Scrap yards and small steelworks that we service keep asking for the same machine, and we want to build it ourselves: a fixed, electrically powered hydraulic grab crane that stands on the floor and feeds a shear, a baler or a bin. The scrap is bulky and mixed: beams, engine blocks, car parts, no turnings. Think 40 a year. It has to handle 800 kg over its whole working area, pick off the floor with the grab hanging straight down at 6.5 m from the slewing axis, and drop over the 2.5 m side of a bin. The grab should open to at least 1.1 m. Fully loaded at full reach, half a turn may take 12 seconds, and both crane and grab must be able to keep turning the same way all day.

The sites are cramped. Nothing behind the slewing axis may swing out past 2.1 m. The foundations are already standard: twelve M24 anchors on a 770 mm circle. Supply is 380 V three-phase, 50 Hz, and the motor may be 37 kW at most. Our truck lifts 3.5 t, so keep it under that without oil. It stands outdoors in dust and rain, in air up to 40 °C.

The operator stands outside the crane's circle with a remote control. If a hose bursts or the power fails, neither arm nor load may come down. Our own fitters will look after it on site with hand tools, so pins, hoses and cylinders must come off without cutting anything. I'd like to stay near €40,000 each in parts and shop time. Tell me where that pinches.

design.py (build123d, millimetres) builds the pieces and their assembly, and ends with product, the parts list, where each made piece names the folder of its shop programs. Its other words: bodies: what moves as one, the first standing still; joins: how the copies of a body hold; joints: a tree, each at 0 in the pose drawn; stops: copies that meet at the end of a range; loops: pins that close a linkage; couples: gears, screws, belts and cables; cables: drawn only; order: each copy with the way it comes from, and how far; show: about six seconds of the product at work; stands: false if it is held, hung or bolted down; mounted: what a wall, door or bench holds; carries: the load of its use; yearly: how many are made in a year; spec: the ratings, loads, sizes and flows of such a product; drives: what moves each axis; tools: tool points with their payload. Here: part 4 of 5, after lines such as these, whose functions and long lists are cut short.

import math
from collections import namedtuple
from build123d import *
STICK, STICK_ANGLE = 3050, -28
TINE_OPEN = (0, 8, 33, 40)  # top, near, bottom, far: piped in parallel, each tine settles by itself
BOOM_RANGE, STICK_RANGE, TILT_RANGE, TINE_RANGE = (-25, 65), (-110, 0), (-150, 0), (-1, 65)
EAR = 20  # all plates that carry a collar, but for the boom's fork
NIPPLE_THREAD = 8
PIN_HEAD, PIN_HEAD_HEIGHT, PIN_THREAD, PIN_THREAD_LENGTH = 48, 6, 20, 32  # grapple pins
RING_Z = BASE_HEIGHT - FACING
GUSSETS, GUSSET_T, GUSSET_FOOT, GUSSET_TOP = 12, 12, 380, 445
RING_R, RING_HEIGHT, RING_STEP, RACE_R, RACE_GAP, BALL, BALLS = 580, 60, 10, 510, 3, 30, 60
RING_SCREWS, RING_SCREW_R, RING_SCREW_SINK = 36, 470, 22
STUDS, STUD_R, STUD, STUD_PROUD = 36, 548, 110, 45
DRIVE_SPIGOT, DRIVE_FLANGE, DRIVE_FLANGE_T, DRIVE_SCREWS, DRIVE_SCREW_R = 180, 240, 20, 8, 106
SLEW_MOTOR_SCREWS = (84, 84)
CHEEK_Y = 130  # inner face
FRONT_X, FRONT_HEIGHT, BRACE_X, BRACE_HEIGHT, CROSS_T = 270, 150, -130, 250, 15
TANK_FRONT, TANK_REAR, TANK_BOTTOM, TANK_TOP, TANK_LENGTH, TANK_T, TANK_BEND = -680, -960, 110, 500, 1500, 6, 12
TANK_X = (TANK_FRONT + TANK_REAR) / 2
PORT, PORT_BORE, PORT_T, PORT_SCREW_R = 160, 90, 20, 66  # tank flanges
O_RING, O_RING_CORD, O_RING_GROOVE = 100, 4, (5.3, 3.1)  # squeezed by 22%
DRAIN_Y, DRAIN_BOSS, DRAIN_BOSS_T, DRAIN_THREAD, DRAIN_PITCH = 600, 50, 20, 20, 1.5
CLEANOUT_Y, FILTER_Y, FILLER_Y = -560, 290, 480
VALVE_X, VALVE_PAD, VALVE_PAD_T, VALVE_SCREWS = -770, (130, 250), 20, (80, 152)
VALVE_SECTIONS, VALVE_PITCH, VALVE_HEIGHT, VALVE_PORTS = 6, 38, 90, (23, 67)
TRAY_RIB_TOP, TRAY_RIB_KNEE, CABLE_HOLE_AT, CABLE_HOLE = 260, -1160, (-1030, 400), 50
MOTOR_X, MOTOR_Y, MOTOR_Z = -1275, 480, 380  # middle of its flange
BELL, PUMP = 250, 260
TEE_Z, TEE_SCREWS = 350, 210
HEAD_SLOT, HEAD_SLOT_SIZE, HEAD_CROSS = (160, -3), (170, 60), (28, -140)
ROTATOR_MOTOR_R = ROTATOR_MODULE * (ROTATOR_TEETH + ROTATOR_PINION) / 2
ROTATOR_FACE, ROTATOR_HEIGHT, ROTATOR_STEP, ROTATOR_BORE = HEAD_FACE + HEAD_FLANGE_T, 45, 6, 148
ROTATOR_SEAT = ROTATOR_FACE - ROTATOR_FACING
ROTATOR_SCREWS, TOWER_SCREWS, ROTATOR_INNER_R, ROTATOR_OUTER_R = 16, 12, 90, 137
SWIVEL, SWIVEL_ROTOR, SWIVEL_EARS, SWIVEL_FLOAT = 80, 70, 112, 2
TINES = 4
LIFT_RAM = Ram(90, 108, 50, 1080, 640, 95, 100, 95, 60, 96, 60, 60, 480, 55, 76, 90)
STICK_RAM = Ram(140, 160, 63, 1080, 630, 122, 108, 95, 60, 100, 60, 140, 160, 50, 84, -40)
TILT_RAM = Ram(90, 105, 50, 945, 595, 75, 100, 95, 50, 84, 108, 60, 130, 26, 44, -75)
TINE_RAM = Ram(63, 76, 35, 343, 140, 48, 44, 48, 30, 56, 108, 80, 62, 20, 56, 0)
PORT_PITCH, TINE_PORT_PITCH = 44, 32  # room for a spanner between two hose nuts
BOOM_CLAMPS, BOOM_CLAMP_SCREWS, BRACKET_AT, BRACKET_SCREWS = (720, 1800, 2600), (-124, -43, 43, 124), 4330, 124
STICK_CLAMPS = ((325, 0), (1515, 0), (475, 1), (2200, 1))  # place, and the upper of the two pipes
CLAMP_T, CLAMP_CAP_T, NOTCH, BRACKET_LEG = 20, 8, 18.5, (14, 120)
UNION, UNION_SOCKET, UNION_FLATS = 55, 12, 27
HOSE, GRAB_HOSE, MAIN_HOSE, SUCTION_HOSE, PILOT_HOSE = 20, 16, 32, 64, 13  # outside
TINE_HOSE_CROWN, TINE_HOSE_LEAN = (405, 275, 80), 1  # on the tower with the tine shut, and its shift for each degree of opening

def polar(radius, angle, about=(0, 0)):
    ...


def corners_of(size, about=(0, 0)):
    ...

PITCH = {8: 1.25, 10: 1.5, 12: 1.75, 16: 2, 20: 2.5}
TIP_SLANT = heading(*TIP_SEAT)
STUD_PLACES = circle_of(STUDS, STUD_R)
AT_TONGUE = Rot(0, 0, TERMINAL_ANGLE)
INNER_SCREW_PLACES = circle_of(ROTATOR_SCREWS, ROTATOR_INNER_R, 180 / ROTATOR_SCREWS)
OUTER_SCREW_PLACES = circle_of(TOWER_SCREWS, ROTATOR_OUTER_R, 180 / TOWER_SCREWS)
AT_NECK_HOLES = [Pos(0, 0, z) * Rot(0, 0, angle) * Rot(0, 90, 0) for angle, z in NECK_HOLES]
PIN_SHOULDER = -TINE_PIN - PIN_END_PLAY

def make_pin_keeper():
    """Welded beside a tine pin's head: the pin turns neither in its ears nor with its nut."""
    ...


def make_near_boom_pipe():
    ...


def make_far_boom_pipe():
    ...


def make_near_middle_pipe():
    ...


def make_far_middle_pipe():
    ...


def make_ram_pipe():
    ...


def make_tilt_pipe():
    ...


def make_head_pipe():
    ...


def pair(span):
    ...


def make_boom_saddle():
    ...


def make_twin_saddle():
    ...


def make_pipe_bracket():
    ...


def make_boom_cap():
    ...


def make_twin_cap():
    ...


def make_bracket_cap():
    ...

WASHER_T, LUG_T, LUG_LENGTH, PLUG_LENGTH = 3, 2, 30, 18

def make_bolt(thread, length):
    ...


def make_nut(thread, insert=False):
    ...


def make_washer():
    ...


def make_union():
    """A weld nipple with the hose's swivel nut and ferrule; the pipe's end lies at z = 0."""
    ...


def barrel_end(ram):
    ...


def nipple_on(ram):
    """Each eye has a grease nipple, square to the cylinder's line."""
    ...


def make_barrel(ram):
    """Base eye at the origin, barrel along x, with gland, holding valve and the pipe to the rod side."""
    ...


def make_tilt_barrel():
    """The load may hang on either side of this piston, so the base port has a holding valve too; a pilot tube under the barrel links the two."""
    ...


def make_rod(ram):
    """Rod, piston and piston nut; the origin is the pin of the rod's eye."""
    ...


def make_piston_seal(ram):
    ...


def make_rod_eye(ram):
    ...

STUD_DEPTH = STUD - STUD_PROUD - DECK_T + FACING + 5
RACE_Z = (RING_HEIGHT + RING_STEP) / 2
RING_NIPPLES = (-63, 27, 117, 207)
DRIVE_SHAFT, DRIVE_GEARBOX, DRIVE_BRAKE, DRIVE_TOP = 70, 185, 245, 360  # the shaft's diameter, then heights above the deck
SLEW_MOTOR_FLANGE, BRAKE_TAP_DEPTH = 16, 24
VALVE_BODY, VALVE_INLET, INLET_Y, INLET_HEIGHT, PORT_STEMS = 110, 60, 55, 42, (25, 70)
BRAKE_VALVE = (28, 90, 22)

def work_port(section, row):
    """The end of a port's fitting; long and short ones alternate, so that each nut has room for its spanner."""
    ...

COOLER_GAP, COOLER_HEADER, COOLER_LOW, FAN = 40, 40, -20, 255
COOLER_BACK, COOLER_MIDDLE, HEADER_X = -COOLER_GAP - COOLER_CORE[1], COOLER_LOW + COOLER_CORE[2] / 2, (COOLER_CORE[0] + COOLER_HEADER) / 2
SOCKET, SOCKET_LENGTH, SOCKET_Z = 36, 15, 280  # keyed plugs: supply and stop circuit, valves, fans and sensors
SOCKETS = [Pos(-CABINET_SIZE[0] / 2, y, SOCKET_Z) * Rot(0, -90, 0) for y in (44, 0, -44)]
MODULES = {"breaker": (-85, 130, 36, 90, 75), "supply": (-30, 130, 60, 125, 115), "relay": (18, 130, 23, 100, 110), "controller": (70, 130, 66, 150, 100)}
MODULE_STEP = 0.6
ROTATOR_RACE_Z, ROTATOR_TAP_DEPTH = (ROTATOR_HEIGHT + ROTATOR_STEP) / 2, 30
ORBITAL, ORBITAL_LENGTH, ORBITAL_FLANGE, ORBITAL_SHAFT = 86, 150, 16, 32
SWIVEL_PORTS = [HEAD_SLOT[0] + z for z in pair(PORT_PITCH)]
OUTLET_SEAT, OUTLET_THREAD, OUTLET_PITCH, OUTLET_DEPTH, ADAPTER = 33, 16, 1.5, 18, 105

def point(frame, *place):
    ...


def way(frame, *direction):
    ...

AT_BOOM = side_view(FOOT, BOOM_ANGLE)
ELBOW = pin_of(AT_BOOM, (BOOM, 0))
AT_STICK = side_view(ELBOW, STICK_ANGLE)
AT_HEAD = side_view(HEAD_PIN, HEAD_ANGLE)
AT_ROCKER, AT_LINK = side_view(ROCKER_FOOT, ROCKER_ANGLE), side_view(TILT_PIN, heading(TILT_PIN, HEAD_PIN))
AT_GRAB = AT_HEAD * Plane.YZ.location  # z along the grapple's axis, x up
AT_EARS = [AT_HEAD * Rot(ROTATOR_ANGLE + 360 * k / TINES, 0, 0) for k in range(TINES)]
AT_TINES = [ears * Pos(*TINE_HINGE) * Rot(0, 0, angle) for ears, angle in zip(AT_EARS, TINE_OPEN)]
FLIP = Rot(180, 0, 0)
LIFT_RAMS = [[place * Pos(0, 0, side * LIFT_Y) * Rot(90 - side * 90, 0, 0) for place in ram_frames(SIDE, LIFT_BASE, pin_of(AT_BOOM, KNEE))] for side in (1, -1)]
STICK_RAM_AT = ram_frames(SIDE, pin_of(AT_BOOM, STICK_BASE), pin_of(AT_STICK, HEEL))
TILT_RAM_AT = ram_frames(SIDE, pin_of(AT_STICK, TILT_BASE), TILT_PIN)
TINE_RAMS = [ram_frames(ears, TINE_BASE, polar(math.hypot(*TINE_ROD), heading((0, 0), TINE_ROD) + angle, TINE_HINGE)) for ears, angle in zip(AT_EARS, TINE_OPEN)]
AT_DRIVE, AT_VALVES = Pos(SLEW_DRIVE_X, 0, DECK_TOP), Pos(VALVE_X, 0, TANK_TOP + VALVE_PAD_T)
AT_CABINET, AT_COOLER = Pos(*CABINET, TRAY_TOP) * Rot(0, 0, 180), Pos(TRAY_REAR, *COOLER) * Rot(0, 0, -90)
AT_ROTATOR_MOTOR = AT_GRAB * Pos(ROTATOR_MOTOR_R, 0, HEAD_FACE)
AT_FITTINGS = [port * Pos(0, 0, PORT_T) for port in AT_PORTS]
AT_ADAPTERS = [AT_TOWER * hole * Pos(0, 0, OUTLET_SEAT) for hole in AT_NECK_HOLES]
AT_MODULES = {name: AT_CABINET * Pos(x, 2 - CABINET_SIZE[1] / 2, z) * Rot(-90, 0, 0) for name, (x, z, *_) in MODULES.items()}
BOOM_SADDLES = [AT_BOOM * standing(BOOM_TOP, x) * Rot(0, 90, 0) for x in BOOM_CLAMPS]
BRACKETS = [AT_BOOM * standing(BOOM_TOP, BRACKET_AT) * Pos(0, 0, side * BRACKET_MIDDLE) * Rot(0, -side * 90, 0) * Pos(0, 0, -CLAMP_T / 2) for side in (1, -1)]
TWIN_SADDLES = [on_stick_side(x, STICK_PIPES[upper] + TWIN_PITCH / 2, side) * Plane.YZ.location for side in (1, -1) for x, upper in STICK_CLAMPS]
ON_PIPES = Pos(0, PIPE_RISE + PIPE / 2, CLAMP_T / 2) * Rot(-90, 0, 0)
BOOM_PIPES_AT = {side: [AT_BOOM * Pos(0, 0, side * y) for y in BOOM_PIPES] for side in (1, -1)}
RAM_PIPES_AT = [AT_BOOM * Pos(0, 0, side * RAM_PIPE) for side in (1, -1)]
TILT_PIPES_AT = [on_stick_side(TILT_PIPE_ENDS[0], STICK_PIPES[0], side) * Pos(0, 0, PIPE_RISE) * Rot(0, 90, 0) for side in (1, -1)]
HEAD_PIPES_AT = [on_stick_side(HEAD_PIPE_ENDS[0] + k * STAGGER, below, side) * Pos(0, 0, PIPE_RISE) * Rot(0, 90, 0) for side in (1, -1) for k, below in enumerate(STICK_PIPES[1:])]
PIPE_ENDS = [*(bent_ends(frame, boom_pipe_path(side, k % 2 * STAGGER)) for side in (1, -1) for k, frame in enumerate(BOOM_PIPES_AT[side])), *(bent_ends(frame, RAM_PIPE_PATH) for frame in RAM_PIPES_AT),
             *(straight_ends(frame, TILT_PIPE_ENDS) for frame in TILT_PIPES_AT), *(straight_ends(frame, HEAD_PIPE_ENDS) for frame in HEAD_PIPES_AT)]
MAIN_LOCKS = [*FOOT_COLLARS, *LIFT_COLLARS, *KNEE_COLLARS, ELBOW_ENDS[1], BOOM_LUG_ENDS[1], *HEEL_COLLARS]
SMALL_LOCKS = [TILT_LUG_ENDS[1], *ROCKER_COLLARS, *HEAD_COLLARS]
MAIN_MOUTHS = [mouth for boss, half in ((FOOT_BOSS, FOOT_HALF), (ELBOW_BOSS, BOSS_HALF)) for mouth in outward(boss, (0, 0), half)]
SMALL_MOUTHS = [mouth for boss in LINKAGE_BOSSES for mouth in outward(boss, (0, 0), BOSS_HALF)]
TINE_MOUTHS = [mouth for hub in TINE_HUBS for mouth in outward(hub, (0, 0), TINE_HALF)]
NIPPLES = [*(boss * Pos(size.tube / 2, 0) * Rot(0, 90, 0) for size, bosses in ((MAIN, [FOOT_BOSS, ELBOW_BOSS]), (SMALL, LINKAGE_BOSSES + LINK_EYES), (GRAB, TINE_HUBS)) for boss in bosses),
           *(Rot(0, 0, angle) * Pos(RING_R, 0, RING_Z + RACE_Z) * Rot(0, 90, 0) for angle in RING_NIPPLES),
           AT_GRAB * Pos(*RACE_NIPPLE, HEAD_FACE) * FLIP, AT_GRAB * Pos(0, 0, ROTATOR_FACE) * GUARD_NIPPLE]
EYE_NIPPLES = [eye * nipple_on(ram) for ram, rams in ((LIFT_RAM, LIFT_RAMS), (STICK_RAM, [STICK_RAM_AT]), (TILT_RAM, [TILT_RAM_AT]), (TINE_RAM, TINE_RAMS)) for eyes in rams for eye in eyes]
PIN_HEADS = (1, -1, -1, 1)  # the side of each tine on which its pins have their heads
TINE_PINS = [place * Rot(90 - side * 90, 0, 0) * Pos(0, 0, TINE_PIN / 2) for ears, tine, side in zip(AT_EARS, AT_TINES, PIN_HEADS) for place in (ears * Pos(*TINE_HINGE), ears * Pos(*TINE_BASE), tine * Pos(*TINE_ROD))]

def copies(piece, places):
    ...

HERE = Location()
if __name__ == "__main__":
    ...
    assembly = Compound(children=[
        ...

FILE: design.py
        *copies(make_pin_keeper(), TINE_PINS),  # Pin keeper
        *copies(make_washer(), [pin * Pos(0, 0, PIN_SHOULDER) * FLIP for pin in TINE_PINS]),  # Tine washer
        *copies(make_nut(PIN_THREAD, True), [pin * Pos(0, 0, PIN_SHOULDER - WASHER_T) * FLIP for pin in TINE_PINS]),  # Tine nut

        *copies(make_barrel(LIFT_RAM), [barrel for barrel, _ in LIFT_RAMS]),  # Lift barrel
        *copies(make_rod(LIFT_RAM), [rod for _, rod in LIFT_RAMS]),  # Lift rod
        *copies(make_piston_seal(LIFT_RAM), [rod for _, rod in LIFT_RAMS]),  # Lift piston seal
        *copies(make_rod_eye(LIFT_RAM), [rod for _, rod in LIFT_RAMS]),  # Lift eye
        STICK_RAM_AT[0] * make_barrel(STICK_RAM),  # Stick barrel-1
        STICK_RAM_AT[1] * make_rod(STICK_RAM),  # Stick rod-1
        STICK_RAM_AT[1] * make_piston_seal(STICK_RAM),  # Stick piston seal-1
        STICK_RAM_AT[1] * make_rod_eye(STICK_RAM),  # Stick eye-1
        TILT_RAM_AT[0] * make_tilt_barrel(),  # Tilt barrel-1
        TILT_RAM_AT[1] * make_rod(TILT_RAM),  # Tilt rod-1
        TILT_RAM_AT[1] * make_piston_seal(TILT_RAM),  # Tilt piston seal-1
        TILT_RAM_AT[1] * make_rod_eye(TILT_RAM),  # Tilt eye-1
        *copies(make_barrel(TINE_RAM), [barrel for barrel, _ in TINE_RAMS]),  # Tine barrel
        *copies(make_rod(TINE_RAM), [rod for _, rod in TINE_RAMS]),  # Tine rod
        *copies(make_piston_seal(TINE_RAM), [rod for _, rod in TINE_RAMS]),  # Tine piston seal
        *copies(make_rod_eye(TINE_RAM), [rod for _, rod in TINE_RAMS]),  # Tine eye

        *copies(make_near_boom_pipe(), BOOM_PIPES_AT[1][::2]),  # Near boom pipe
        BOOM_PIPES_AT[1][1] * make_near_middle_pipe(),  # Near middle pipe-1
        *copies(make_far_boom_pipe(), BOOM_PIPES_AT[-1][::2]),  # Far boom pipe
        BOOM_PIPES_AT[-1][1] * make_far_middle_pipe(),  # Far middle pipe-1
        *copies(make_ram_pipe(), RAM_PIPES_AT),  # Ram pipe
        *copies(make_tilt_pipe(), TILT_PIPES_AT),  # Tilt pipe
        *copies(make_head_pipe(), HEAD_PIPES_AT),  # Head pipe
        *copies(make_union(), [end for ends in PIPE_ENDS for end in ends]),  # Union
        *copies(make_boom_saddle(), BOOM_SADDLES),  # Boom saddle
        *copies(make_pipe_bracket(), BRACKETS),  # Pipe bracket
        *copies(make_twin_saddle(), TWIN_SADDLES),  # Twin saddle
        *copies(make_boom_cap(), [saddle * ON_PIPES for saddle in BOOM_SADDLES]),  # Boom cap
        *copies(make_bracket_cap(), [saddle * ON_PIPES for saddle in BRACKETS]),  # Bracket cap
        *copies(make_twin_cap(), [saddle * ON_PIPES for saddle in TWIN_SADDLES]),  # Twin cap
        *copies(make_bolt(8, 25), [saddle * ON_PIPES * Pos(x, 0, CLAMP_CAP_T) for saddles, screws in ((BOOM_SADDLES, BOOM_CLAMP_SCREWS), (BRACKETS, pair(BRACKET_SCREWS)), (TWIN_SADDLES, [0])) for saddle in saddles for x in screws]),  # Clamp bolt
    ])


# ================================================================ Pieces
ORANGE, BLACK, DARK, ZINC = "#ee800c paint", "black paint", "#2b3338 paint", "zinc steel"
S355, S235, PIN_STEEL, WEAR_STEEL, BRONZE = "structural steel S355", "mild steel S235", "alloy steel 42CrMo4", "wear steel 450 HB", "phosphor bronze"


def made(material, finish, names):
    return {name: {"folder": name.lower().replace(" ", "_"), "material": material, "finish": finish} for name in names.split(", ")}


def unit(description, parts):
    """The parts of one bought unit, each as (finish, material, grams)."""
    return {name: {"bought": description, "finish": finish, "material": material, "grams": grams} for name, (finish, material, grams) in parts.items()}


def thread_of(diameter, pitch, length):
    """The male thread of a fitting."""
    return [{"male": True, "d": diameter, "pitch": pitch, "from": [0, 0, 0], "to": [0, 0, -length]}]


def tapped(thread, places, start, end):
    return [{"male": False, "d": thread, "pitch": PITCH[thread], "from": [x, y, start], "to": [x, y, end]} for x, y in places]


def cylinder(name, ram, paint, kilograms, fitted):
    description = f"hydraulic cylinder {ram.bore}/{ram.rod} x {ram.stroke}, 28 MPa, cushioned, with {fitted}"
    barrel, rod, eye = (1000 * mass for mass in kilograms)
    parts = unit(description, {f"{name} barrel": (paint, "steel", barrel), f"{name} rod": ("chrome", "steel", rod), f"{name} piston seal": ("black rubber", "rubber NBR", 25), f"{name} eye": (paint, "steel", eye)})
    for part in ("barrel", "eye"):
        parts[f"{name} {part}"]["threads"] = [{"male": False, "d": NIPPLE_THREAD, "pitch": PITCH[NIPPLE_THREAD], "from": point(nipple_on(ram), 0, 0, 0), "to": point(nipple_on(ram), 0, 0, -10)}]
    return parts


PIECES = {
    **made(S355, BLACK, "Base foot, Base drum, Rear drum, Base gusset, Slip ring stay, Base top"),
    **made(S355, ORANGE, "Deck, Deck cover, Cheek, Cheek band, Lift lug, Front plate, Front wing, Brace, Tail plate, Main collar, Lift boss, Tray rib"),
    **made(S235, ORANGE, "Tank hood, Tank pan, Tank end, Tank baffle, Tank flange, Tank cover, Drain boss, Valve pad, Motor tray"),
    **made(S355, ORANGE, "Boom leg side, Boom side, Boom fork, Knee top, Boom top, Knee bottom, Boom bottom, Foot baffle, Knee baffle, Anchor baffle, Lug baffle, Nose baffle, Knee doubler, Nose doubler, Boom lug, Foot boss, Knee boss, Main ring"),
    **made(S355, ORANGE, "Foot doubler, Knee stud, Boom backing, Stick backing"),
    **made(S355, ORANGE, "Heel side, Stick side, Heel top, Stick top, Stick bottom, Root baffle, Middle baffle, Tip baffle, Elbow doubler, Tip doubler, Tilt lug, Elbow boss, Heavy collar, Heavy ring, Linkage boss"),
    **made(S355, ORANGE, "Small ring, Small collar, Rocker, Link plate, Link web, Link eye, Head side, Head cross, Head chin, Hood, Head flange, Gear guard, Pinion guard, Pinion cap, Knee cap"),
    **made(S355, BLACK, "Tower flange, Tower neck, Neck rib, Tower shoulder, Tower column, Tower floor, Tower ear, Tine rib, Shell gusset, Tine back, Tine guard, Tine hub, Tine boss, Pin keeper"),
    **made(WEAR_STEEL, BLACK, "Tine shell"),
    **made(PIN_STEEL, BLACK, "Tine tip, Tine pin"),
    **made(PIN_STEEL, ORANGE, "Foot pin, Lift pin, Elbow pin, Boom lug pin, Heel pin, Tilt lug pin, Linkage pin, Knee pin"),
    **made(BRONZE, "bronze", "Main bush, Small bush, Tine bush"),
    **made(S235, ORANGE, "Near boom pipe, Near middle pipe, Far boom pipe, Far middle pipe, Ram pipe, Tilt pipe, Head pipe, Boom saddle, Pipe bracket, Twin saddle, Boom cap, Bracket cap, Twin cap"),

    **unit("four-point ball slewing ring bearing, 1020 raceway, 84 inside teeth of module 10, sealed",
           {"Slew inner ring": ("steel", "steel", 100000), "Slew outer ring": (ORANGE, "steel", 96000), "Slew balls": ("steel", "steel", 7000), "Slew seal": ("black rubber", "rubber NBR", 150)}),
    **unit("slew drive: hydraulic orbital motor 100 cm3 with crossover relief, spring-applied disc brake (own port, opens at 15 bar, hand release), planetary gearbox 19:1, pinion of 15 teeth",
           {"Slew gearbox": (DARK, "cast iron", 36000), "Slew motor": (DARK, "cast iron", 8000), "Slew pinion": ("steel", "steel", 20000)}),
    **unit("slip ring, 4 ways 400 V 150 A and 7 ways 400 V 10 A", {"Slip ring core": ("copper", "steel", 6000), "Slip ring housing": ("aluminium", "aluminium", 3500)}),
    **unit("terminal box with supply connector, 4 x 35 mm2 and 7 x 2.5 mm2, 400 V, IP66", {"Terminal box": ("grey paint", "aluminium", 3800)}),
    **unit("motor-pump set on damping rails: induction motor IEC 225S 380 V 37 kW, bell housing, jaw coupling, power-limited load-sensing piston pump 140 L/min 28 MPa",
           {"Electric motor": (DARK, "cast iron", 285000), "Bell housing": ("aluminium", "aluminium", 11000), "Coupling": ("steel", "steel", 11000), "Pump": (DARK, "cast iron", 48000), "Damping rail": ("black rubber", "steel", 5000)}),
    **unit("proportional valve bank, 6 solenoid sections 24 V 1.2 A, closed centre, with main and port relief valves, brake release valve and pressure sensor", {"Valve bank": (DARK, "cast iron", 24000)}),
    **unit("return oil filter 250 L/min with blockage switch 24 V", {"Return filter": ("aluminium", "aluminium", 3000)}),
    **unit("filler breather with leak-oil port, oil level and temperature sensor 24 V", {"Filler": ("red plastic", "steel", 900)}),
    **unit("suction ball valve DN50 with strainer", {"Suction valve": (ZINC, "steel", 4500)}),
    **unit("magnetic drain plug M20x1.5 with sealing ring", {"Drain plug": (ZINC, "steel", 90)}),
    **unit("earth lug, ring terminal 16 mm2 M8", {"Earth lug": ("copper", "copper", 10)}),
    **unit("air-blast oil cooler 0.38 kW/K with two fans 24 V 100 W", {"Oil cooler": (DARK, "aluminium", 24000)}),
    **unit("hydraulic tee manifold, 2 ways, G1/2", {"Tee block": (ORANGE, "steel", 3900)}),
    **unit("wired control cabinet IP54: 6 A breaker, 24 V 20 A supply, safety relay, radio receiver with valve drivers, emergency stop",
           {"Cabinet": ("light grey paint", "steel", 5200), "Cabinet door": ("light grey paint", "steel", 1200), "Stop button": ("red plastic", "plastic", 80), "Breaker": ("dark grey plastic", "plastic", 250),
            "Stop relay": ("yellow plastic", "plastic", 200), "Power supply": ("aluminium", "aluminium", 1200), "Valve controller": ("black plastic", "plastic", 800)}),
    **unit("crossed roller slewing ring bearing, 226 raceway, 80 outside teeth of module 4, sealed",
           {"Rotator inner ring": ("steel", "steel", 6100), "Rotator gear ring": ("blackened steel", "steel", 12000), "Rotator rollers": ("steel", "steel", 1600)}),
    **unit("hydraulic orbital motor 160 cm3 with crossover relief block and pinion of 15 teeth", {"Rotator motor": (ORANGE, "cast iron", 6500), "Rotator pinion": ("blackened steel", "steel", 2200)}),
    **unit("hydraulic swivel, 2 ways, 28 MPa, with distributor", {"Swivel housing": (ORANGE, "steel", 3700), "Swivel rotor": ("blackened steel", "steel", 5600)}),
    **unit("long hose adapter M16x1.5 with sealing ring", {"Port adapter": (BLACK, "steel", 220)}),
    **cylinder("Lift", LIFT_RAM, ORANGE, (31, 18, 2.6), "bushed eyes and holding valve"),
    **cylinder("Stick", STICK_RAM, ORANGE, (60, 31, 5.5), "bushed eyes and a holding valve on each port"),
    **cylinder("Tilt", TILT_RAM, ORANGE, (26, 16, 1.7), "bushed eyes and a holding valve on each port"),
    **cylinder("Tine", TINE_RAM, BLACK, (6.8, 2.6, 1.3), "bushed eyes and a vented holding valve that relieves at 26 MPa"),
    **unit("hose union G1/2 with weld nipple for 18 pipe", {"Union": (ORANGE, S235, 130)}),
    **unit("grease nipple DIN 71412 A M8", {"Grease nipple": (ZINC, "steel", 5)}),
    **unit("grease nipple DIN 71412 A M8, for a cylinder's eye", {"Eye nipple": (ZINC, "steel", 5)}),
    **unit("pin dust seal 60 x 70 x 5", {"Main seal": ("black rubber", "rubber NBR", 8)}),
    **unit("pin dust seal 50 x 60 x 5", {"Small seal": ("black rubber", "rubber NBR", 7)}),
    **unit("pin dust seal 30 x 38 x 5", {"Tine seal": ("black rubber", "rubber NBR", 3)}),

    **{name: {"bought": standard, "finish": finish} for finish, standards in (
        (ORANGE, {"Deck stud": "ROD M20x110", "Deck nut": "ISO4032 M20", "Main cross bolt": "ISO4017 M12x100", "Main lock nut": "ISO7040 M12", "Small cross bolt": "ISO4017 M10x80",
                  "Small lock nut": "ISO7040 M10", "Knee bolt": "ISO4017 M16x40", "Clamp bolt": "ISO4017 M8x25", "Flange bolt": "ISO4017 M8x16"}),
        (ZINC, {"Ring screw": "ISO4762 M20x65", "Base screw": "ISO4762 M8x25", "Slip ring screw": "ISO4762 M8x25", "Earth bolt": "ISO4017 M8x16", "Drive screw": "ISO4762 M12x45", "Rail bolt": "ISO4017 M16x45", "Rail nut": "ISO7040 M16",
                "Valve screw": "ISO4762 M8x100", "Mounting bolt": "ISO4017 M8x16", "Rotator screw": "ISO4762 M12x45", "Motor screw": "ISO4762 M12x35", "Slew motor screw": "ISO4762 M12x35", "Rotor screw": "ISO4762 M8x25"}),
        ("steel", {"Slew dowel": "ISO2338 12x40", "Rotator dowel": "ISO2338 10x30", "Swivel peg": "ISO2338 10x30"}),
        ("black rubber", {"Flange seal": f"ORING {O_RING}x{O_RING_CORD}"}),
        (BLACK, {"Tower screw": "ISO4762 M12x45", "Tine washer": "ISO7089 M20", "Tine nut": "ISO7040 M20"})) for name, standard in standards.items()},
}

PIECES["Slew outer ring"]["threads"] = tapped(20, STUD_PLACES, RING_STEP + RING_HEIGHT, RING_STEP + RING_HEIGHT - STUD_DEPTH) + [
    {"male": False, "d": NIPPLE_THREAD, "pitch": PITCH[NIPPLE_THREAD], "from": [*polar(RING_R, angle), RACE_Z], "to": [*polar(RING_R - 12, angle), RACE_Z]} for angle in RING_NIPPLES]
PIECES["Slew gearbox"]["threads"] = tapped(12, corners_of(SLEW_MOTOR_SCREWS), DRIVE_BRAKE, DRIVE_BRAKE - BRAKE_TAP_DEPTH)
PIECES["Rotator inner ring"]["threads"] = tapped(12, INNER_SCREW_PLACES, 0, ROTATOR_TAP_DEPTH)
PIECES["Rotator gear ring"]["threads"] = tapped(12, OUTER_SCREW_PLACES, ROTATOR_STEP + ROTATOR_HEIGHT, ROTATOR_STEP + ROTATOR_HEIGHT - ROTATOR_TAP_DEPTH)
PIECES["Swivel rotor"]["threads"] = [{"male": False, "d": OUTLET_THREAD, "pitch": OUTLET_PITCH, "from": point(hole, 0, 0, OUTLET_SEAT), "to": point(hole, 0, 0, OUTLET_SEAT - OUTLET_DEPTH)} for hole in AT_NECK_HOLES]
PIECES["Port adapter"]["threads"] = thread_of(OUTLET_THREAD, OUTLET_PITCH, OUTLET_THREAD)
PIECES["Drain plug"]["threads"] = thread_of(DRAIN_THREAD, DRAIN_PITCH, PLUG_LENGTH)
PIECES["Grease nipple"]["threads"] = PIECES["Eye nipple"]["threads"] = thread_of(NIPPLE_THREAD, PITCH[NIPPLE_THREAD], 6)

# ================================================================ Order of assembly, with the joins that each step makes
# Each pivot, cylinder eye and slewing ring has its grease nipple; the faces under the earth lugs are left bare of paint
# Screws and studs are grade 10.9; those without a lock nut are set with thread locker
# The slew drive's dowel holes are reamed with the deck once its backlash is set; they are drawn and made at their nominal place
ABOVE, BELOW, NEAR, FAR, FRONT, REAR = (0, 0, 1), (0, 0, -1), (0, -1, 0), (0, 1, 0), (1, 0, 0), (-1, 0, 0)
BOTH = ((1, NEAR), (2, FAR))
JOINS = []


def some(piece, first, last=None):
    return [f"{piece}-{number}" for number in range(first, (last or first) + 1)]


def put(names, direction=None, travel=None, **joins):
    names = names.split(", ") if isinstance(names, str) else names
    JOINS.extend([name, other, kind] for kind, others in joins.items() for name in names for other in others.split(", "))
    return {"put": names, "from": direction, "travel": travel} if direction else {"put": names}


def put_round(names, *moves):
    """Put in by several straight moves, each (direction, length), given from its place outward."""
    return {"put": [names], "path": [[length * v for v in direction] for direction, length in moves]}


def aside(name, steps, direction, travel):
    return [{"group": name, "steps": steps}, {"put": [f"@{name}"], "from": direction, "travel": travel}]


def within(steps):
    return [name for step in steps for name in (within(step["steps"]) if "group" in step else step["put"]) if not name.startswith("@")]


def axis(frame):
    return way(frame, 0, 0, 1)


def back(direction):
    return tuple(-v for v in direction)


def bushing(boss, kind, first, mouths, nipple, seal=None):
    """Bushes, dust seals and nipple of one boss."""
    steps = [put(f"{kind} bush-{first + k}", axis(mouth), 200, press=boss) for k, mouth in enumerate(mouths)]
    steps += [put(f"{kind} seal-{first + k}", axis(mouth), 150, press=boss) for k, mouth in enumerate(mouths)]
    return [*steps, put(f"Grease nipple-{nipple}", axis(NIPPLES[nipple - 1]), 150)]


def piped(pipe, number, *moves):
    """A pipe has its unions welded on before it is laid in its saddles."""
    steps = [put(pipe), *(put(f"Union-{2 * number - 1 + k}", axis(end), 120, weld=pipe) for k, end in enumerate(PIPE_ENDS[number - 1]))]
    return [{"group": pipe.lower(), "steps": steps}, put_round(f"@{pipe.lower()}", *moves)]


# Each pin: the size of its cross bolts, their numbers, and the body that it is locked to.
LOCKED_PINS = {"Foot pin-1": ("Main", (1, 2), "turntable"), "Lift pin-1": ("Main", (3,), "turntable"), "Lift pin-2": ("Main", (4,), "turntable"), "Knee pin-1": ("Main", (5,), "boom"),
               "Knee pin-2": ("Main", (6,), "boom"), "Elbow pin-1": ("Main", (7,), "boom"), "Boom lug pin-1": ("Main", (8,), "boom"), "Heel pin-1": ("Main", (9, 10), "stick"), "Tilt lug pin-1": ("Small", (1,), "stick"),
               **{f"Linkage pin-{k}": ("Small", (2 * k, 2 * k + 1), body) for k, body in enumerate(("rockers", "rockers", "head", "head"), 1)}}


def pinned(pin, travel):
    """A pin goes in through its collar, and the cross bolts lock it."""
    kind, numbers, _ = LOCKED_PINS[pin]
    collars = [(MAIN_LOCKS if kind == "Main" else SMALL_LOCKS)[number - 1] for number in numbers]
    steps = [put(pin, axis(collars[0]), travel)]
    for number, collar in zip(numbers, collars):
        steps += [put(f"{kind} cross bolt-{number}", way(collar, 1, 0, 0), 125), put(f"{kind} lock nut-{number}", way(collar, -1, 0, 0), 40)]
    return steps


BASE = [
    put("Base foot-1"),
    put("Base drum-1", ABOVE, 150, weld="Base foot-1"),
    put("Rear drum-1", ABOVE, 150, weld="Base foot-1, Base drum-1"),
    put(some("Base gusset", 1, 6), ABOVE, 150, weld="Base foot-1, Rear drum-1"),
    put(some("Base gusset", 7, GUSSETS), ABOVE, 150, weld="Base foot-1, Base drum-1"),
    put("Slip ring stay-1", ABOVE, 150, weld="Base foot-1"),
    put("Base top-1", ABOVE, 200, weld=", ".join(["Base drum-1", "Rear drum-1", *some("Base gusset", 1, GUSSETS)])),
]
TANK = [
    put("Tank pan-1"),
    put(some("Tank baffle", 1, 2), (1, 0, 1), 600, weld="Tank pan-1"),
    put("Tank hood-1", (1, 0, 1), 600, weld="Tank pan-1, Tank baffle-1, Tank baffle-2"),
    *(put(f"Tank end-{n}", side, 100, weld="Tank pan-1, Tank hood-1") for n, side in BOTH),
    put(some("Tank flange", 1, 3) + ["Valve pad-1"], ABOVE, 100, weld="Tank hood-1"),
    put("Tank flange-4", REAR, 100, weld="Tank pan-1"),
    put("Drain boss-1", BELOW, 50, weld="Tank pan-1"),
]
TURNTABLE = [
    put("Deck-1"),
    put("Cheek-1", ABOVE, 700, weld="Deck-1"),
    put("Front plate-1, Brace-1", ABOVE, 700, weld="Deck-1, Cheek-1"),
    put("Cheek-2", ABOVE, 700, weld="Deck-1, Front plate-1, Brace-1"),
    *(step for n, side in BOTH for step in (
        put(f"Cheek band-{n}", side, 600, weld=f"Cheek-{n}"),
        put([f"Main collar-{n}", f"Lift boss-{n}"], side, 600, weld=f"Cheek-{n}"),
        put(f"Front wing-{n}", ABOVE, 700, weld=f"Deck-1, Cheek-{n}"),
        put(f"Lift lug-{n}", ABOVE, 700, weld=f"Deck-1, Front wing-{n}"),
        put(f"Main collar-{n + 2}", side, 450, weld=f"Lift lug-{n}"))),
    *aside("tank", TANK, REAR, 500),
    put("Tail plate-1", REAR, 100, weld="Tank hood-1, Cheek-1, Cheek-2"),
    put(some("Tray rib", 1, 2), REAR, 200, weld="Tail plate-1, Tank pan-1"),
    put("Motor tray-1", BELOW, 200, weld="Tray rib-1, Tray rib-2"),
]
JOINS += [[cheek, "Tank hood-1", "weld"] for cheek in some("Cheek", 1, 2)]
POWER_UNIT = [
    put("Drain plug-1", BELOW, 60),
    put(some("Flange seal", 1, 3), ABOVE, 400),
    put("Tank cover-1, Return filter-1, Filler-1, Deck cover-1", ABOVE, 700),
    put(some("Flange bolt", 1, 12) + some("Flange bolt", 17, 20), ABOVE, 600),
    put("Flange seal-4", REAR, 700),
    put("Suction valve-1", REAR, 900),
    put(some("Flange bolt", 13, 16), REAR, 700),
    put("Electric motor-1, Bell housing-1, Coupling-1, Pump-1, Damping rail-1, Damping rail-2", ABOVE, 800),
    put(some("Rail bolt", 1, 4), ABOVE, 800),
    put(some("Rail nut", 1, 4), BELOW, 60),
    put("Oil cooler-1", REAR, 200),
    put(some("Mounting bolt", 1, 4), REAR, 300),
    put("Valve bank-1, Tee block-1", ABOVE, 800),
    put(some("Valve screw", 1, 4), ABOVE, 400),
    put("Cabinet-1, Cabinet door-1, Stop button-1, Breaker-1, Stop relay-1, Power supply-1, Valve controller-1", ABOVE, 700),
    put(some("Mounting bolt", 5, 8), ABOVE, 800),
    *(put_round(bolt, (REAR, 30), (ABOVE, 600)) for bolt in some("Mounting bolt", 9, 10)),
]

BOOM_UP, STICK_UP, OFF_SADDLES = way(AT_BOOM, 0, 1, 0), way(AT_STICK, 0, 1, 0), way(AT_BOOM, *polar(1, 98), 0)
SIDE_PIPES = [[f"{name} boom pipe-1", f"{name} middle pipe-1", f"{name} boom pipe-2"] for name in ("Near", "Far")]
BOOM_WELDMENT = [
    put("Knee top-1"),
    put("Boom backing-1", back(BOOM_UP), 700, weld="Knee top-1"),
    put("Boom top-1", BOOM_UP, 100, weld="Knee top-1, Boom backing-1"),
    put("Boom leg side-2", FAR, 100, weld="Knee top-1"),
    put("Boom side-2", FAR, 100, weld="Knee top-1, Boom top-1, Boom leg side-2"),
    put("Boom fork-2", FAR, 100, weld="Boom top-1, Boom side-2"),
    put("Knee baffle-1, Anchor baffle-1, Lug baffle-1", NEAR, 300, weld="Boom top-1, Boom side-2"),
    put("Nose baffle-1", NEAR, 300, weld="Boom top-1, Boom fork-2"),
    put("Boom leg side-1", NEAR, 100, weld="Knee top-1"),
    put("Boom side-1", NEAR, 100, weld="Knee top-1, Boom top-1, Boom leg side-1, Knee baffle-1, Anchor baffle-1, Lug baffle-1"),
    put("Boom fork-1", NEAR, 100, weld="Boom top-1, Boom side-1, Nose baffle-1"),
    *(step for n, side in BOTH for step in (
        put(f"Foot doubler-{n}", side, 100, weld=f"Boom leg side-{n}"),
        put(f"Foot doubler-{n + 2}", back(BOOM_UP), 300, weld=f"Boom leg side-{n}"))),
    put("Foot boss-1", NEAR, 320, weld=", ".join(some("Foot doubler", 1, 4))),
    put("Foot baffle-1", back(BOOM_UP), 300, weld="Knee top-1, Foot doubler-3, Foot doubler-4"),
    *(step for n, side in BOTH for step in (
        put(f"Knee doubler-{n}", side, 100, weld=f"Boom leg side-{n}, Boom side-{n}"),
        put(f"Nose doubler-{n}", side, 100, weld=f"Boom side-{n}, Boom fork-{n}"),
        put(f"Knee stud-{n}", side, 100, weld=f"Knee doubler-{n}"))),
    put("Knee boss-1", NEAR, 400, weld="Knee doubler-1, Knee doubler-2, Boom leg side-1, Boom leg side-2"),
    put("Boom backing-2", back(BOOM_UP), 500, weld="Boom side-1, Boom side-2"),
    put("Knee bottom-1", back(BOOM_UP), 500, weld="Boom backing-2, Boom leg side-1, Boom leg side-2, Boom side-1, Boom side-2, Foot baffle-1"),
    put("Boom bottom-1", way(AT_BOOM, 0.1, -1, 0), 500, weld="Boom backing-2, Knee bottom-1, Boom side-1, Boom side-2, Boom fork-1, Boom fork-2, Nose baffle-1"),
    put(some("Boom lug", 1, 2), BOOM_UP, 500, weld="Boom top-1"),
    put("Main ring-1", NEAR, 150, weld="Boom fork-1"),
    put("Main collar-5", FAR, 150, weld="Boom fork-2"),
    put("Heavy ring-1", NEAR, 220, weld="Boom lug-1"),
    put("Heavy collar-1", FAR, 220, weld="Boom lug-2"),
    put("Boom saddle-1", BOOM_UP, 400, weld="Knee top-1"),
    put(some("Boom saddle", 2, 3), BOOM_UP, 400, weld="Boom top-1"),
    *(put(f"Pipe bracket-{n}", side, 200, weld=f"Boom fork-{n}") for n, side in BOTH),
    *bushing("Foot boss-1", "Main", 1, MAIN_MOUTHS[:2], 1),
    *(step for n, side in BOTH for k, pipe in enumerate(SIDE_PIPES[n - 1], 1) for step in piped(pipe, 3 * n - 3 + k, (OFF_SADDLES, 18.5), (side, 150), (BOOM_UP, 400))),
    *(step for k in (1, 2) for step in piped(f"Ram pipe-{k}", 6 + k, (BOOM_UP, 400))),
    put(some("Boom cap", 1, 3) + some("Bracket cap", 1, 2), BOOM_UP, 700),
    put(some("Clamp bolt", 1, 4), axis(BOOM_SADDLES[0] * ON_PIPES), 400),
    put(some("Clamp bolt", 5, 16), axis(BOOM_SADDLES[1] * ON_PIPES), 700),
]
STICK_WELDMENT = [
    put("Heel top-1"),
    put("Stick backing-1", back(STICK_UP), 300, weld="Heel top-1"),
    put("Stick top-1", STICK_UP, 100, weld="Heel top-1, Stick backing-1"),
    put("Heel side-2", FAR, 100, weld="Heel top-1"),
    put("Stick side-2", FAR, 100, weld="Heel top-1, Stick top-1, Heel side-2"),
    put("Root baffle-1", NEAR, 250, weld="Heel top-1, Heel side-2"),
    put("Middle baffle-1, Tip baffle-1", NEAR, 250, weld="Stick top-1, Stick side-2"),
    put("Heel side-1", NEAR, 100, weld="Heel top-1, Root baffle-1"),
    put("Stick side-1", NEAR, 100, weld="Heel top-1, Stick top-1, Heel side-1, Middle baffle-1, Tip baffle-1"),
    *(step for n, side in BOTH for step in (
        put(f"Elbow doubler-{n}", side, 100, weld=f"Heel side-{n}, Stick side-{n}"),
        put(f"Tip doubler-{n}", side, 100, weld=f"Stick side-{n}"),
        put(f"Heavy collar-{n + 1}", side, 150, weld=f"Elbow doubler-{n}, Heel side-{n}"))),
    put("Elbow boss-1", NEAR, 300, weld="Elbow doubler-1, Elbow doubler-2, Heel side-1, Heel side-2"),
    put(some("Linkage boss", 1, 2), NEAR, 300, weld="Tip doubler-1, Tip doubler-2, Stick side-1, Stick side-2"),
    put("Stick bottom-1", back(STICK_UP), 200, weld="Heel side-1, Heel side-2, Stick side-1, Stick side-2, Elbow boss-1"),
    put(some("Tilt lug", 1, 2), STICK_UP, 300, weld="Stick top-1"),
    put("Small ring-1", NEAR, 150, weld="Tilt lug-1"),
    put("Small collar-1", FAR, 150, weld="Tilt lug-2"),
    *(put(some("Twin saddle", 4 * n - 3, 4 * n), side, 150, weld=f"Stick side-{n}") for n, side in BOTH),
    *bushing("Elbow boss-1", "Main", 3, MAIN_MOUTHS[2:], 2),
    *bushing("Linkage boss-1", "Small", 1, SMALL_MOUTHS[:2], 3),
    *bushing("Linkage boss-2", "Small", 3, SMALL_MOUTHS[2:4], 4),
    *(step for number, (pipe, side) in enumerate(zip(some("Tilt pipe", 1, 2) + some("Head pipe", 1, 4), (NEAR, FAR, NEAR, NEAR, FAR, FAR)), 9) for step in piped(pipe, number, (side, 400))),
    *(put(some(piece, 4 * n - 3 + first, 4 * n + first), side, 150) for n, side in BOTH for piece, first in (("Twin cap", 0), ("Clamp bolt", 16))),
]
JOINS += [[f"Twin cap-{4 * n - 3 + k}", pipe, "clamp"] for n in (1, 2) for k, (_, upper) in enumerate(STICK_CLAMPS) for pipe in [f"Tilt pipe-{n}", *some("Head pipe", 2 * n - 1, 2 * n)][upper:upper + 2]]
JOINS += [[cap, pipe, "clamp"] for cap in some("Boom cap", 1, 3) for pipe in SIDE_PIPES[0] + SIDE_PIPES[1] + some("Ram pipe", 1, 2)]
JOINS += [[f"Bracket cap-{n}", pipe, "clamp"] for n, pipes in enumerate(SIDE_PIPES, 1) for pipe in pipes]
ROCKERS = [[put(f"Rocker-{n}"), put([f"Small collar-{n + 1}", f"Small collar-{n + 3}"], side, 100, weld=f"Rocker-{n}")] for n, side in BOTH]
LINK_WELDMENT = [
    put("Link web-1"),
    *(put(f"Link plate-{n}", side, 100, weld="Link web-1") for n, side in BOTH),
    put("Linkage boss-3", way(AT_LINK, 1, 0, 0), 150, weld="Link plate-1, Link plate-2"),
    *(put(f"Link eye-{n}", way(AT_LINK, -1, 0, 0), 150, weld=f"Link plate-{n}") for n, side in BOTH),
    *bushing("Linkage boss-3", "Small", 5, SMALL_MOUTHS[4:], 5),
    *(step for n, side in BOTH for step in (
        put(f"Small bush-{6 + n}", side, 150, press=f"Link eye-{n}"),
        put(f"Small seal-{6 + 3 * n - 2}", side, 50, press=f"Link eye-{n}"),
        put_round(f"Small seal-{7 + n}", (back(side), 20), (way(AT_LINK, -1, 0, 0), 150)),
        put(f"Grease nipple-{5 + n}", axis(NIPPLES[4 + n]), 100))),
]
JOINS += [[f"Small seal-{7 + n}", f"Link eye-{n}", "press"] for n in (1, 2)]
OUT, IN = axis(AT_GRAB), back(axis(AT_GRAB))
HEAD_WELDMENT = [
    put("Head flange-1"),
    put(some("Head side", 1, 2), IN, 350, weld="Head flange-1"),
    put("Head chin-1", way(AT_HEAD, -0.3, -1, 0), 300, weld="Head side-1, Head side-2"),
    put("Hood-1", way(AT_HEAD, 0, 1, 0), 250, weld="Head flange-1, Head side-1, Head side-2"),
    put("Gear guard-1", OUT, 100, weld="Head flange-1"),
    put("Pinion guard-1", OUT, 100, weld="Head flange-1"),
    put("Pinion cap-1", OUT, 100, weld="Pinion guard-1"),
    *(put([f"Small collar-{n + 5}", f"Small collar-{n + 7}", f"Head cross-{n}"], side, 150, weld=f"Head side-{n}") for n, side in BOTH),
    *(put(f"Grease nipple-{k}", axis(NIPPLES[k - 1]), 300) for k in (16, 17)),
]


def keeper(number, on_piece):
    """A tine pin's keeper goes on that piece of the pair which lies under the pin's head."""
    tine = (number - 1) // 3
    return put(f"Pin keeper-{number}", axis(TINE_PINS[number - 1]), 200, weld=f"{on_piece}-{2 * tine + 1 + (PIN_HEADS[tine] < 0)}")


TOWER = [
    put("Tower flange-1"),
    put("Tower neck-1", OUT, 150, weld="Tower flange-1"),
    put("Tower shoulder-1", OUT, 100, weld="Tower neck-1"),
    put("Tower column-1", OUT, 100, weld="Tower shoulder-1"),
    put("Tower floor-1", OUT, 100, weld="Tower column-1"),
    *(step for k, ears in enumerate(AT_EARS) for step in (
        put(f"Neck rib-{k + 1}", way(ears, 0, 1, 0), 250, weld="Tower flange-1, Tower neck-1, Tower shoulder-1"),
        put(some("Tower ear", 2 * k + 1, 2 * k + 2), way(ears, 0, 1, 0), 250, weld="Tower column-1"),
        keeper(3 * k + 1, "Tower ear"), keeper(3 * k + 2, "Tower ear"))),
]


def tine_weldment(n):
    at = AT_TINES[n - 1]
    pairs = ((2 * n - 1, axis(at)), (2 * n, back(axis(at))))
    ribs = ", ".join(some("Tine rib", 2 * n - 1, 2 * n))
    return [
        put(f"Tine hub-{n}"),
        *(put(f"Tine rib-{k}", side, 100, weld=f"Tine hub-{n}") for k, side in pairs),
        put(f"Tine shell-{n}", way(at, 0, -1, 0), 400, weld=ribs),
        put(f"Tine back-{n}", way(at, 1, 1, 0), 300, weld=ribs),
        put(f"Tine tip-{n}", way(at, *polar(1, TIP_SLANT - 90), 0), 200, weld=f"{ribs}, Tine shell-{n}, Tine back-{n}"),
        *(step for k, side in pairs for step in (put(f"Tine boss-{k}", side, 220, weld=f"Tine rib-{k}"), put(f"Shell gusset-{k}", side, 220, weld=f"Tine rib-{k}, Tine shell-{n}"))),
        keeper(3 * n, "Tine boss"),
        put(f"Tine guard-{n}", way(at, -0.2, 1, 0), 200, weld=ribs),
        *bushing(f"Tine hub-{n}", "Tine", 2 * n - 1, TINE_MOUTHS[2 * n - 2:2 * n], 7 + n),
    ]


def ram_parts(name, n=1):
    return [f"{name} {part}-{n}" for part in ("barrel", "rod", "piston seal", "eye")]


RAMS = {"near lift": ("Lift", 1), "far lift": ("Lift", 2), "stick": ("Stick", 1), "tilt": ("Tilt", 1), **{f"tine {n}": ("Tine", n) for n in range(1, TINES + 1)}}
RAM_NIPPLES = {name: (2 * k + 1, 2 * k + 2) for k, name in enumerate(RAMS)}


def ram_put(name, direction, travel):
    """A cylinder gets the nipples of its two eyes on the bench."""
    steps = [put(ram_parts(*RAMS[name])), *(put(f"Eye nipple-{k}", axis(EYE_NIPPLES[k - 1]), 150) for k in RAM_NIPPLES[name])]
    return aside(f"{name} cylinder", steps, direction, travel)


def tine_pinned(number):
    head = axis(TINE_PINS[number - 1])
    return [put(f"Tine pin-{number}", head, 190), put(f"Tine washer-{number}", back(head), 36), put(f"Tine nut-{number}", back(head), 36)]


TINE_WELDMENTS = [tine_weldment(n) for n in range(1, TINES + 1)]
# Each slewing ring gets its dowel on the bench, with the anvil behind the ring that takes it, so that the press does not load the raceway.
ROTATOR_RING = [put("Rotator inner ring-1, Rotator gear ring-1, Rotator rollers-1"), put("Rotator dowel-2", IN, 220, press="Rotator inner ring-1")]
SLEWING_RING = [put("Slew inner ring-1, Slew outer ring-1, Slew balls-1, Slew seal-1"), put("Slew dowel-2", ABOVE, 300, press="Slew outer ring-1")]
GRAPPLE = [
    *TOWER,
    put("Swivel housing-1, Swivel rotor-1", IN, 200),
    put(some("Rotor screw", 1, 2), IN, 220),
    put("Rotator dowel-1", IN, 220, press="Tower flange-1"),
    *aside("rotator ring", ROTATOR_RING, IN, 220),
    put(some("Tower screw", 1, TOWER_SCREWS), OUT, 480),
    *(put(f"Port adapter-{k}", axis(adapter), 150) for k, adapter in enumerate(AT_ADAPTERS, 1)),
    *aside("head", HEAD_WELDMENT, IN, 220),
    put(some("Rotator screw", 1, ROTATOR_SCREWS), IN, 380),
    put(some("Swivel peg", 1, 2), IN, 380, press="Head flange-1"),
    put("Rotator motor-1, Rotator pinion-1", IN, 400),
    put(some("Motor screw", 1, 2), IN, 380),
    *(step for n, (ears, (barrel, _)) in enumerate(zip(AT_EARS, TINE_RAMS), 1) for step in (
        *ram_put(f"tine {n}", way(ears, 0, 1, 0), 400), *tine_pinned(3 * n - 1),
        *aside(f"tine {n}", TINE_WELDMENTS[n - 1], way(barrel, 1, 0, 0), 700), *tine_pinned(3 * n - 2), *tine_pinned(3 * n))),
]
ORDER = [
    *BASE,
    put("Terminal box-1", way(AT_TONGUE, 1, 0, 0), 300),
    put("Earth lug-1", ABOVE, 200),
    put("Base screw-1, Base screw-2, Earth bolt-1", ABOVE, 200),
    put("Slew dowel-1", ABOVE, 350, press="Base top-1"),
    *aside("slewing ring", SLEWING_RING, ABOVE, 350),
    put(some("Ring screw", 1, RING_SCREWS), ABOVE, 350),
    put(some("Deck stud", 1, STUDS), ABOVE, 300),
    *(put(f"Grease nipple-{k}", axis(NIPPLES[k - 1]), 100) for k in range(12, 16)),
    *aside("turntable", TURNTABLE, ABOVE, 400),
    put("Slip ring core-1, Slip ring housing-1, Earth lug-2", ABOVE, 700),
    put(some("Deck nut", 1, STUDS) + some("Slip ring screw", 1, 4) + ["Earth bolt-2"], ABOVE, 700),
    put("Slew gearbox-1, Slew motor-1, Slew pinion-1", ABOVE, 750),
    put(some("Drive screw", 1, DRIVE_SCREWS) + some("Slew motor screw", 1, 4), ABOVE, 650),
    put(some("Slew dowel", 3, 6), ABOVE, 650, press="Deck-1"),
    *POWER_UNIT,
    *aside("boom", BOOM_WELDMENT, (1, 0, 1), 700),
    *pinned("Foot pin-1", 1600),
    *(step for n, name in enumerate(("near lift", "far lift"), 1) for step in (*ram_put(name, (1, 0, 0.2), 900), *pinned(f"Lift pin-{n}", 1100))),
    *(step for n in (1, 2) for step in pinned(f"Knee pin-{n}", 1100)),
    *(put(f"{piece}-{n}", side, 1000) for n, side in BOTH for piece in ("Knee cap", "Knee bolt")),
    *ram_put("stick", ABOVE, 400),
    *pinned("Boom lug pin-1", 1300),
    *aside("stick", STICK_WELDMENT, (1, 0, 0.2), 700),
    *pinned("Elbow pin-1", 1400),
    *pinned("Heel pin-1", 1400),
    *ram_put("tilt", STICK_UP, 500),
    *pinned("Tilt lug pin-1", 1400),
    *aside("link", LINK_WELDMENT, way(AT_LINK, 1, 1, 0), 500),
    *(step for n, side in BOTH for step in aside(f"rocker {n}", ROCKERS[n - 1], side, 1200)),
    *(step for k in (1, 2) for step in pinned(f"Linkage pin-{k}", 1000)),
    *aside("grapple", GRAPPLE, OUT, 400),
    *(step for k in (3, 4) for step in pinned(f"Linkage pin-{k}", 1000)),
]


# ================================================================ Bodies and joints
def locked_to(body):
    return [name for pin, (_, _, holder) in LOCKED_PINS.items() if holder == body for name in within(pinned(pin, 0))]


def tine_pin(number):
    return [f"Tine {piece}-{number}" for piece in ("pin", "washer", "nut")]


BODIES = {
    "base": within(BASE),
    "turntable": [*within(TURNTABLE + POWER_UNIT), "Slew outer ring-1", "Slip ring housing-1", "Slew gearbox-1", "Slew motor-1", *some("Deck stud", 1, STUDS), *some("Deck nut", 1, STUDS), *some("Slip ring screw", 1, 4),
                  *some("Drive screw", 1, DRIVE_SCREWS), *some("Slew motor screw", 1, 4), *some("Slew dowel", 2, 6), *some("Grease nipple", 12, 15), "Earth lug-2", "Earth bolt-2", *locked_to("turntable")],
    "slew pinion": ["Slew pinion-1"],
    "boom": [*within(BOOM_WELDMENT), *some("Knee cap", 1, 2), *some("Knee bolt", 1, 2), *locked_to("boom")],
    "stick": [*within(STICK_WELDMENT), *locked_to("stick")],
    "rockers": [*within(ROCKERS[0] + ROCKERS[1]), *locked_to("rockers")],
    "link": within(LINK_WELDMENT),
    "head": [*within(HEAD_WELDMENT), "Rotator inner ring-1", "Rotator rollers-1", "Rotator motor-1", "Swivel housing-1", *some("Rotator screw", 1, ROTATOR_SCREWS), *some("Motor screw", 1, 2), *some("Swivel peg", 1, 2),
             "Rotator dowel-2", *locked_to("head")],
    "rotator pinion": ["Rotator pinion-1"],
    "tower": [*within(TOWER), "Rotator gear ring-1", "Swivel rotor-1", *some("Tower screw", 1, TOWER_SCREWS), *some("Rotor screw", 1, 2), "Rotator dowel-1", *some("Port adapter", 1, 2 * TINES),
              *(name for k in range(1, 3 * TINES) if k % 3 for name in tine_pin(k))],
    **{f"tine {n}": within(steps) + tine_pin(3 * n) for n, steps in enumerate(TINE_WELDMENTS, 1)},
    **{f"{name} barrel": ram_parts(*ram)[:1] + some("Eye nipple", RAM_NIPPLES[name][0]) for name, ram in RAMS.items()},
    **{f"{name} rod": ram_parts(*ram)[1:] + some("Eye nipple", RAM_NIPPLES[name][1]) for name, ram in RAMS.items()},
}


def hinge(name, parent, body, frame, travel=None):
    return {"name": name, "type": "hinge", "on": parent, "moves": body, "at": point(frame, 0, 0), "axis": axis(frame), **({"range": list(travel)} if travel else {})}


# Each cylinder: the link that carries its barrel, the link that its rod pushes, its frames and its sizes.
RAM_LOOPS = {"near lift": ("turntable", "boom", LIFT_RAMS[0], LIFT_RAM), "far lift": ("turntable", "boom", LIFT_RAMS[1], LIFT_RAM), "stick": ("boom", "stick", STICK_RAM_AT, STICK_RAM),
             "tilt": ("stick", "rockers", TILT_RAM_AT, TILT_RAM), **{f"tine {n}": ("tower", f"tine {n}", frames, TINE_RAM) for n, frames in enumerate(TINE_RAMS, 1)}}


def stroke_of(frames, ram):
    drawn_out = (frames[1].position - frames[0].position).length - ram.closed
    return [round(-drawn_out, 2), round(ram.stroke - drawn_out, 2)]


JOINTS = [
    hinge("slew", "base", "turntable", Pos(0, 0, RING_Z + RACE_Z)),
    hinge("slew pinion", "turntable", "slew pinion", AT_DRIVE),
    hinge("boom", "turntable", "boom", AT_BOOM, BOOM_RANGE),
    hinge("stick", "boom", "stick", AT_STICK, STICK_RANGE),
    hinge("tilt", "stick", "head", AT_STICK * Pos(STICK, 0), TILT_RANGE),
    hinge("rockers", "stick", "rockers", AT_ROCKER),
    hinge("link", "rockers", "link", AT_LINK),
    hinge("rotator", "head", "tower", AT_GRAB * Pos(0, 0, ROTATOR_SEAT + ROTATOR_RACE_Z)),
    hinge("rotator pinion", "head", "rotator pinion", AT_ROTATOR_MOTOR),
    *(hinge(f"tine {n}", "tower", f"tine {n}", tine, [end - angle for end in TINE_RANGE]) for n, (tine, angle) in enumerate(zip(AT_TINES, TINE_OPEN), 1)),
    *(joint for name, (parent, _, frames, ram) in RAM_LOOPS.items() for joint in (
        hinge(f"{name} barrel", parent, f"{name} barrel", frames[0]),
        {"name": f"{name} stroke", "type": "slide", "on": f"{name} barrel", "moves": f"{name} rod", "at": point(frames[0], barrel_end(ram), 0), "axis": way(frames[0], 1, 0, 0), "range": stroke_of(frames, ram)})),
]
STOPS = [{"joint": f"{name} stroke", "at": end, "between": ram_parts(*RAMS[name])[:2]} for name, (_, _, frames, ram) in RAM_LOOPS.items() for end in stroke_of(frames, ram)]
LOOPS = [{"between": ["link", "head"], "at": point(AT_HEAD, 0, 0), "axis": NEAR},
         *({"between": [f"{name} rod", pushed], "at": point(frames[1], 0, 0), "axis": axis(frames[1])} for name, (_, pushed, frames, _) in RAM_LOOPS.items())]

# The pump works at up to 28 MPa, and the main relief opens at 30. Each section has its own pressure limit, and the peak is 7% above it.
#   Slew     17.5 MPa: 244 N m x 19 x 5.6, less the gears' losses; its spool passes 43 L/min, so the 90,000 kg m2 of full load and reach stop in 18 degrees
#   Boom     25 MPa: two cylinders push 318 kN; the load asks 22 MPa at most, at any angle
#   Stick    25 MPa lifting, 18 pushing: 307 kN on the 0.198 m lever at full stretch, where the load asks 48 kN m and the 125% proof load 56
#   Tilt     20 MPa pulling: 88 kN on 0.24 m; 22 pushing: 12.7 kN m curled right in, where load and friction ask 10.6
#   Rotator  14 MPa: 290 N m x 5.33
#   Tine     20 MPa: 62 kN on 0.087 m, closed
# The boom's drive names one of its two cylinders, and the four tines share one valve section
# Only the slew has a brake; on boom, stick and tilt it is the cylinders' holding valves
DRIVES = [
    {"joint": "slew", "by": ["Slew gearbox-1", "Slew pinion-1"], "rated": 24000, "peak": 25500, "speed": 24, "brake": True},
    {"joint": "boom", "by": ["Lift barrel-1", "Lift rod-1"], "rated": 150000, "peak": 160000, "speed": 12, "brake": True},
    {"joint": "stick", "by": ["Stick barrel-1", "Stick rod-1"], "rated": 60500, "peak": 65000, "speed": 15, "brake": True},
    {"joint": "tilt", "by": ["Tilt barrel-1", "Tilt rod-1"], "rated": 21000, "peak": 22500, "speed": 35, "brake": True},
    {"joint": "rotator", "by": ["Rotator motor-1", "Rotator pinion-1"], "rated": 1500, "peak": 1600, "speed": 60},
    *({"joint": f"tine {n}", "by": [f"Tine barrel-{n}", f"Tine rod-{n}"], "rated": 5400, "peak": 5800, "speed": 35} for n in range(1, TINES + 1)),
]


# ================================================================ Hoses and cables
def mouth(body, frame, *place, out=(0, 0, 1)):
    """Where a line leaves a port, and the way that it leaves."""
    return body, point(frame, *place), way(frame, *out)


def via(body, frame, *places):
    return [(body, point(frame, *place)) for place in places]


def line(diameter, start, *points, finish="black rubber"):
    """A hose or cable from one port to another, smooth through the points between."""
    *middle, end = points
    spots = [Vector(spot[1]) for spot in (start, *points)]
    ways = [Vector(start[2]), *(((b - a).normalized() + (c - b).normalized()) for a, b, c in zip(spots, spots[1:], spots[2:])), -Vector(end[2])]
    return {"d": diameter, "finish": finish, "through": [[body, [round(v, 1) for v in spot], [round(v, 3) for v in toward.normalized()]] for (body, *_), spot, toward in zip((start, *points), spots, ways)]}


def union(body, pipe, end):
    return mouth(body, PIPE_ENDS[pipe][end], 0, 0, UNION - UNION_SOCKET)


def valve_port(section, row):
    return mouth("turntable", AT_VALVES * work_port(section, row), 0, 0, 0)


def valve_inlet(y):
    return deck_port((VALVE_X - VALVE_BODY / 2 - VALVE_INLET, y, INLET_Z), REAR)


def brake_valve_port(side):
    return mouth("turntable", AT_VALVES, VALVE_BODY / 2, side * VALVE_PITCH, VALVE_HEIGHT + BRAKE_VALVE[2] / 2, out=FRONT)


def cooler_port(z):
    return mouth("turntable", AT_COOLER, HEADER_X, -COOLER_GAP, z, out=(0, 1, 0))


def block_port(body, barrel, ram, offset):
    """On the rear face of a cylinder's valve block."""
    return mouth(body, barrel * Rot(ram.side, 0, 0), ram.block - 0.39 * ram.bore, ram.barrel / 2 + ram.rise / 2, offset, out=(-1, 0, 0))


def on_deck(*places):
    return via("turntable", HERE, *places)


def deck_port(place, out):
    return "turntable", place, out


def foot_hose(pipe, section, row):
    """From a valve section, past the slew motor and behind the foot pin, to a pipe on the boom; the dip pays out as the boom goes down."""
    y = PIPE_ENDS[pipe][0].position.Y
    lane, height = max(-112, min(112, y)), 622 if abs(y) < 50 else 540 + 25 * row
    return line(HOSE, valve_port(section, row), *on_deck((-330, lane, height), (-205, lane, height / 2 + 240), (-105, lane, 630)), *via("boom", AT_BOOM, (25, 185, -lane)), union("boom", pipe, 0))


def lift_hoses(n, side, row):
    body, barrel = ("near lift barrel", "far lift barrel")[n], LIFT_RAMS[n][0]
    start = deck_port((FRONT_X - 25, side * PORT_PITCH * (row + 0.5), TEE_Z + 40), ABOVE)
    loop = via(body, barrel, (115 + 35 * row, side * (105 + 12 * row), -110), (170 + 45 * row, side * (125 - 15 * row), 30), (320, side * (25 + 35 * row), 100))
    return line(HOSE, start, *on_deck((FRONT_X + 75, side * (40 + 40 * row), 470 + 15 * row)), *loop, block_port(body, barrel, LIFT_RAM, -side * pair(PORT_PITCH)[row]), finish=ORANGE)


def elbow_hose(pipe, stick_pipe, top, lean):
    """Arches over the elbow; top is its crown, from the elbow pin, and lean how far it stands from the middle."""
    end, y, _ = PIPE_ENDS[pipe][1].position
    x, z = ELBOW[0] + top[0], ELBOW[1] + top[1]
    side = math.copysign(1, y)
    return line(HOSE, union("boom", pipe, 1), *via("boom", HERE, (end + 140, y, ELBOW[1] + 200)), *via("stick", HERE, (x, side * lean, z)), union("stick", stick_pipe, 0))


def head_hose(pipe, side, row):
    """Hangs in a loop under the stick's tip, and enters the head by the slot in its side: near to the swivel, far to the motor."""
    x = HEAD_SLOT[0] - 13 + 26 * row
    if side > 0:
        loop = via("stick", AT_STICK, (2560 - 15 * row, -5 - 15 * row, 165 - 30 * row), (2790 + 20 * row, -225 + 5 * row, 230 - 40 * row), (2985 + 30 * row, -235 + 20 * row, 270 - 35 * row))
        rise = via("head", AT_HEAD, (20 + 25 * row, -365 + 20 * row, 255 - 30 * row), (x - 5, -125, 195), (x, -15, 118))
    else:
        loop = via("stick", AT_STICK, (2640 + 10 * row, -110, 35 * row - 185), (2900 + 30 * row, -215 + 30 * row, 25 * row - 195))
        rise = via("head", AT_HEAD, (25 * row - 10, -285 + 25 * row, 20 * row - 205), (x - 20, -120, -165), (x, -15, -118))
    end = mouth("head", AT_HEAD, SWIVEL_PORTS[row], 12, SWIVEL / 2 - 2) if side > 0 else mouth("head", AT_HEAD, SWIVEL_PORTS[row], ROTATOR_MOTOR_R - ORBITAL / 2 - 24, -20, out=(0, -1, -0.8))
    return line(HOSE, union("stick", pipe, 1), *loop, *rise, end)

def tine_hose(n, side):
    """Has slack on the shut tine; its crown leans back as the tine opens."""
    start = mouth("tower", AT_ADAPTERS[2 * n - 2 + (side < 0)], 0, 0, ADAPTER)
    end = mouth(f"tine {n} barrel", TINE_RAMS[n - 1][0], TINE_RAM.block - 15, TINE_RAM.barrel / 2 + TINE_RAM.rise, side * TINE_PORT_PITCH / 2, out=(-0.25, 1, 0.1 * side))
    x, y, z = TINE_HOSE_CROWN
    return line(GRAB_HOSE, start, *via("tower", AT_EARS[n - 1], (x - 5 * side - TINE_HOSE_LEAN * TINE_OPEN[n - 1], y, side * z)), end)


def socket(number, offset=(0, 0)):
    return mouth("turntable", AT_CABINET * SOCKETS[number], *offset, SOCKET_LENGTH)


def behind_socket(number):
    return mouth("turntable", AT_CABINET * SOCKETS[number], 0, 0, -2, out=(0, 0, -1))


def terminal(name, x):
    """On the row of a module that faces the cabinet's middle."""
    _, z, _, height, depth = MODULES[name]
    return mouth("turntable", AT_MODULES[name], x, math.copysign(height * (1 + MODULE_STEP) / 4, z - SOCKET_Z), MODULE_STEP * depth)


def in_cabinet(*places):
    return via("turntable", AT_CABINET, *places)


def through_ribs(dx, dz):
    """A lead's way from the far side to the cabinet, by the holes in the tray's ribs."""
    return on_deck(*[(CABLE_HOLE_AT[0] + dx, y, CABLE_HOLE_AT[1] + dz) for y in (CHEEK_Y + EAR + 15, CHEEK_Y - 15, 15 - CHEEK_Y, -CHEEK_Y - EAR - 15)])


FITTING_TOP = TANK_TOP + PORT_T
PUMP_Y = MOTOR_Y - BELL - PUMP / 2
INLET_Z = TANK_TOP + VALVE_PAD_T + INLET_HEIGHT / 2
HOSES = [
    # tank to pump in one long bend, pump to the valve bank, and back through cooler and filter
    line(SUCTION_HOSE, mouth("turntable", AT_FITTINGS[3], 0, 0, 80), *on_deck((-1210, -497, 225), (MOTOR_X + 5, -335, 275)), deck_port((MOTOR_X, PUMP_Y - PUMP / 2, MOTOR_Z), NEAR)),
    line(MAIN_HOSE, deck_port((MOTOR_X, PUMP_Y + 60, MOTOR_Z + 95), ABOVE), *on_deck((MOTOR_X + 100, 105, 590), (TANK_REAR - 40, INLET_Y, INLET_Z + 4)), valve_inlet(INLET_Y)),
    line(MAIN_HOSE, valve_inlet(-INLET_Y), *on_deck((TANK_REAR - 40, -INLET_Y, INLET_Z), (-1270, -85, 480), (-1460, -10, 365)), cooler_port(COOLER_MIDDLE)),
    line(MAIN_HOSE, cooler_port(COOLER_MIDDLE + 120), *on_deck((-1470, 95, 490), (-1330, 235, 575), (-1100, FILTER_Y, 580)), deck_port((TANK_X - 46, FILTER_Y, FITTING_TOP + 45), REAR)),
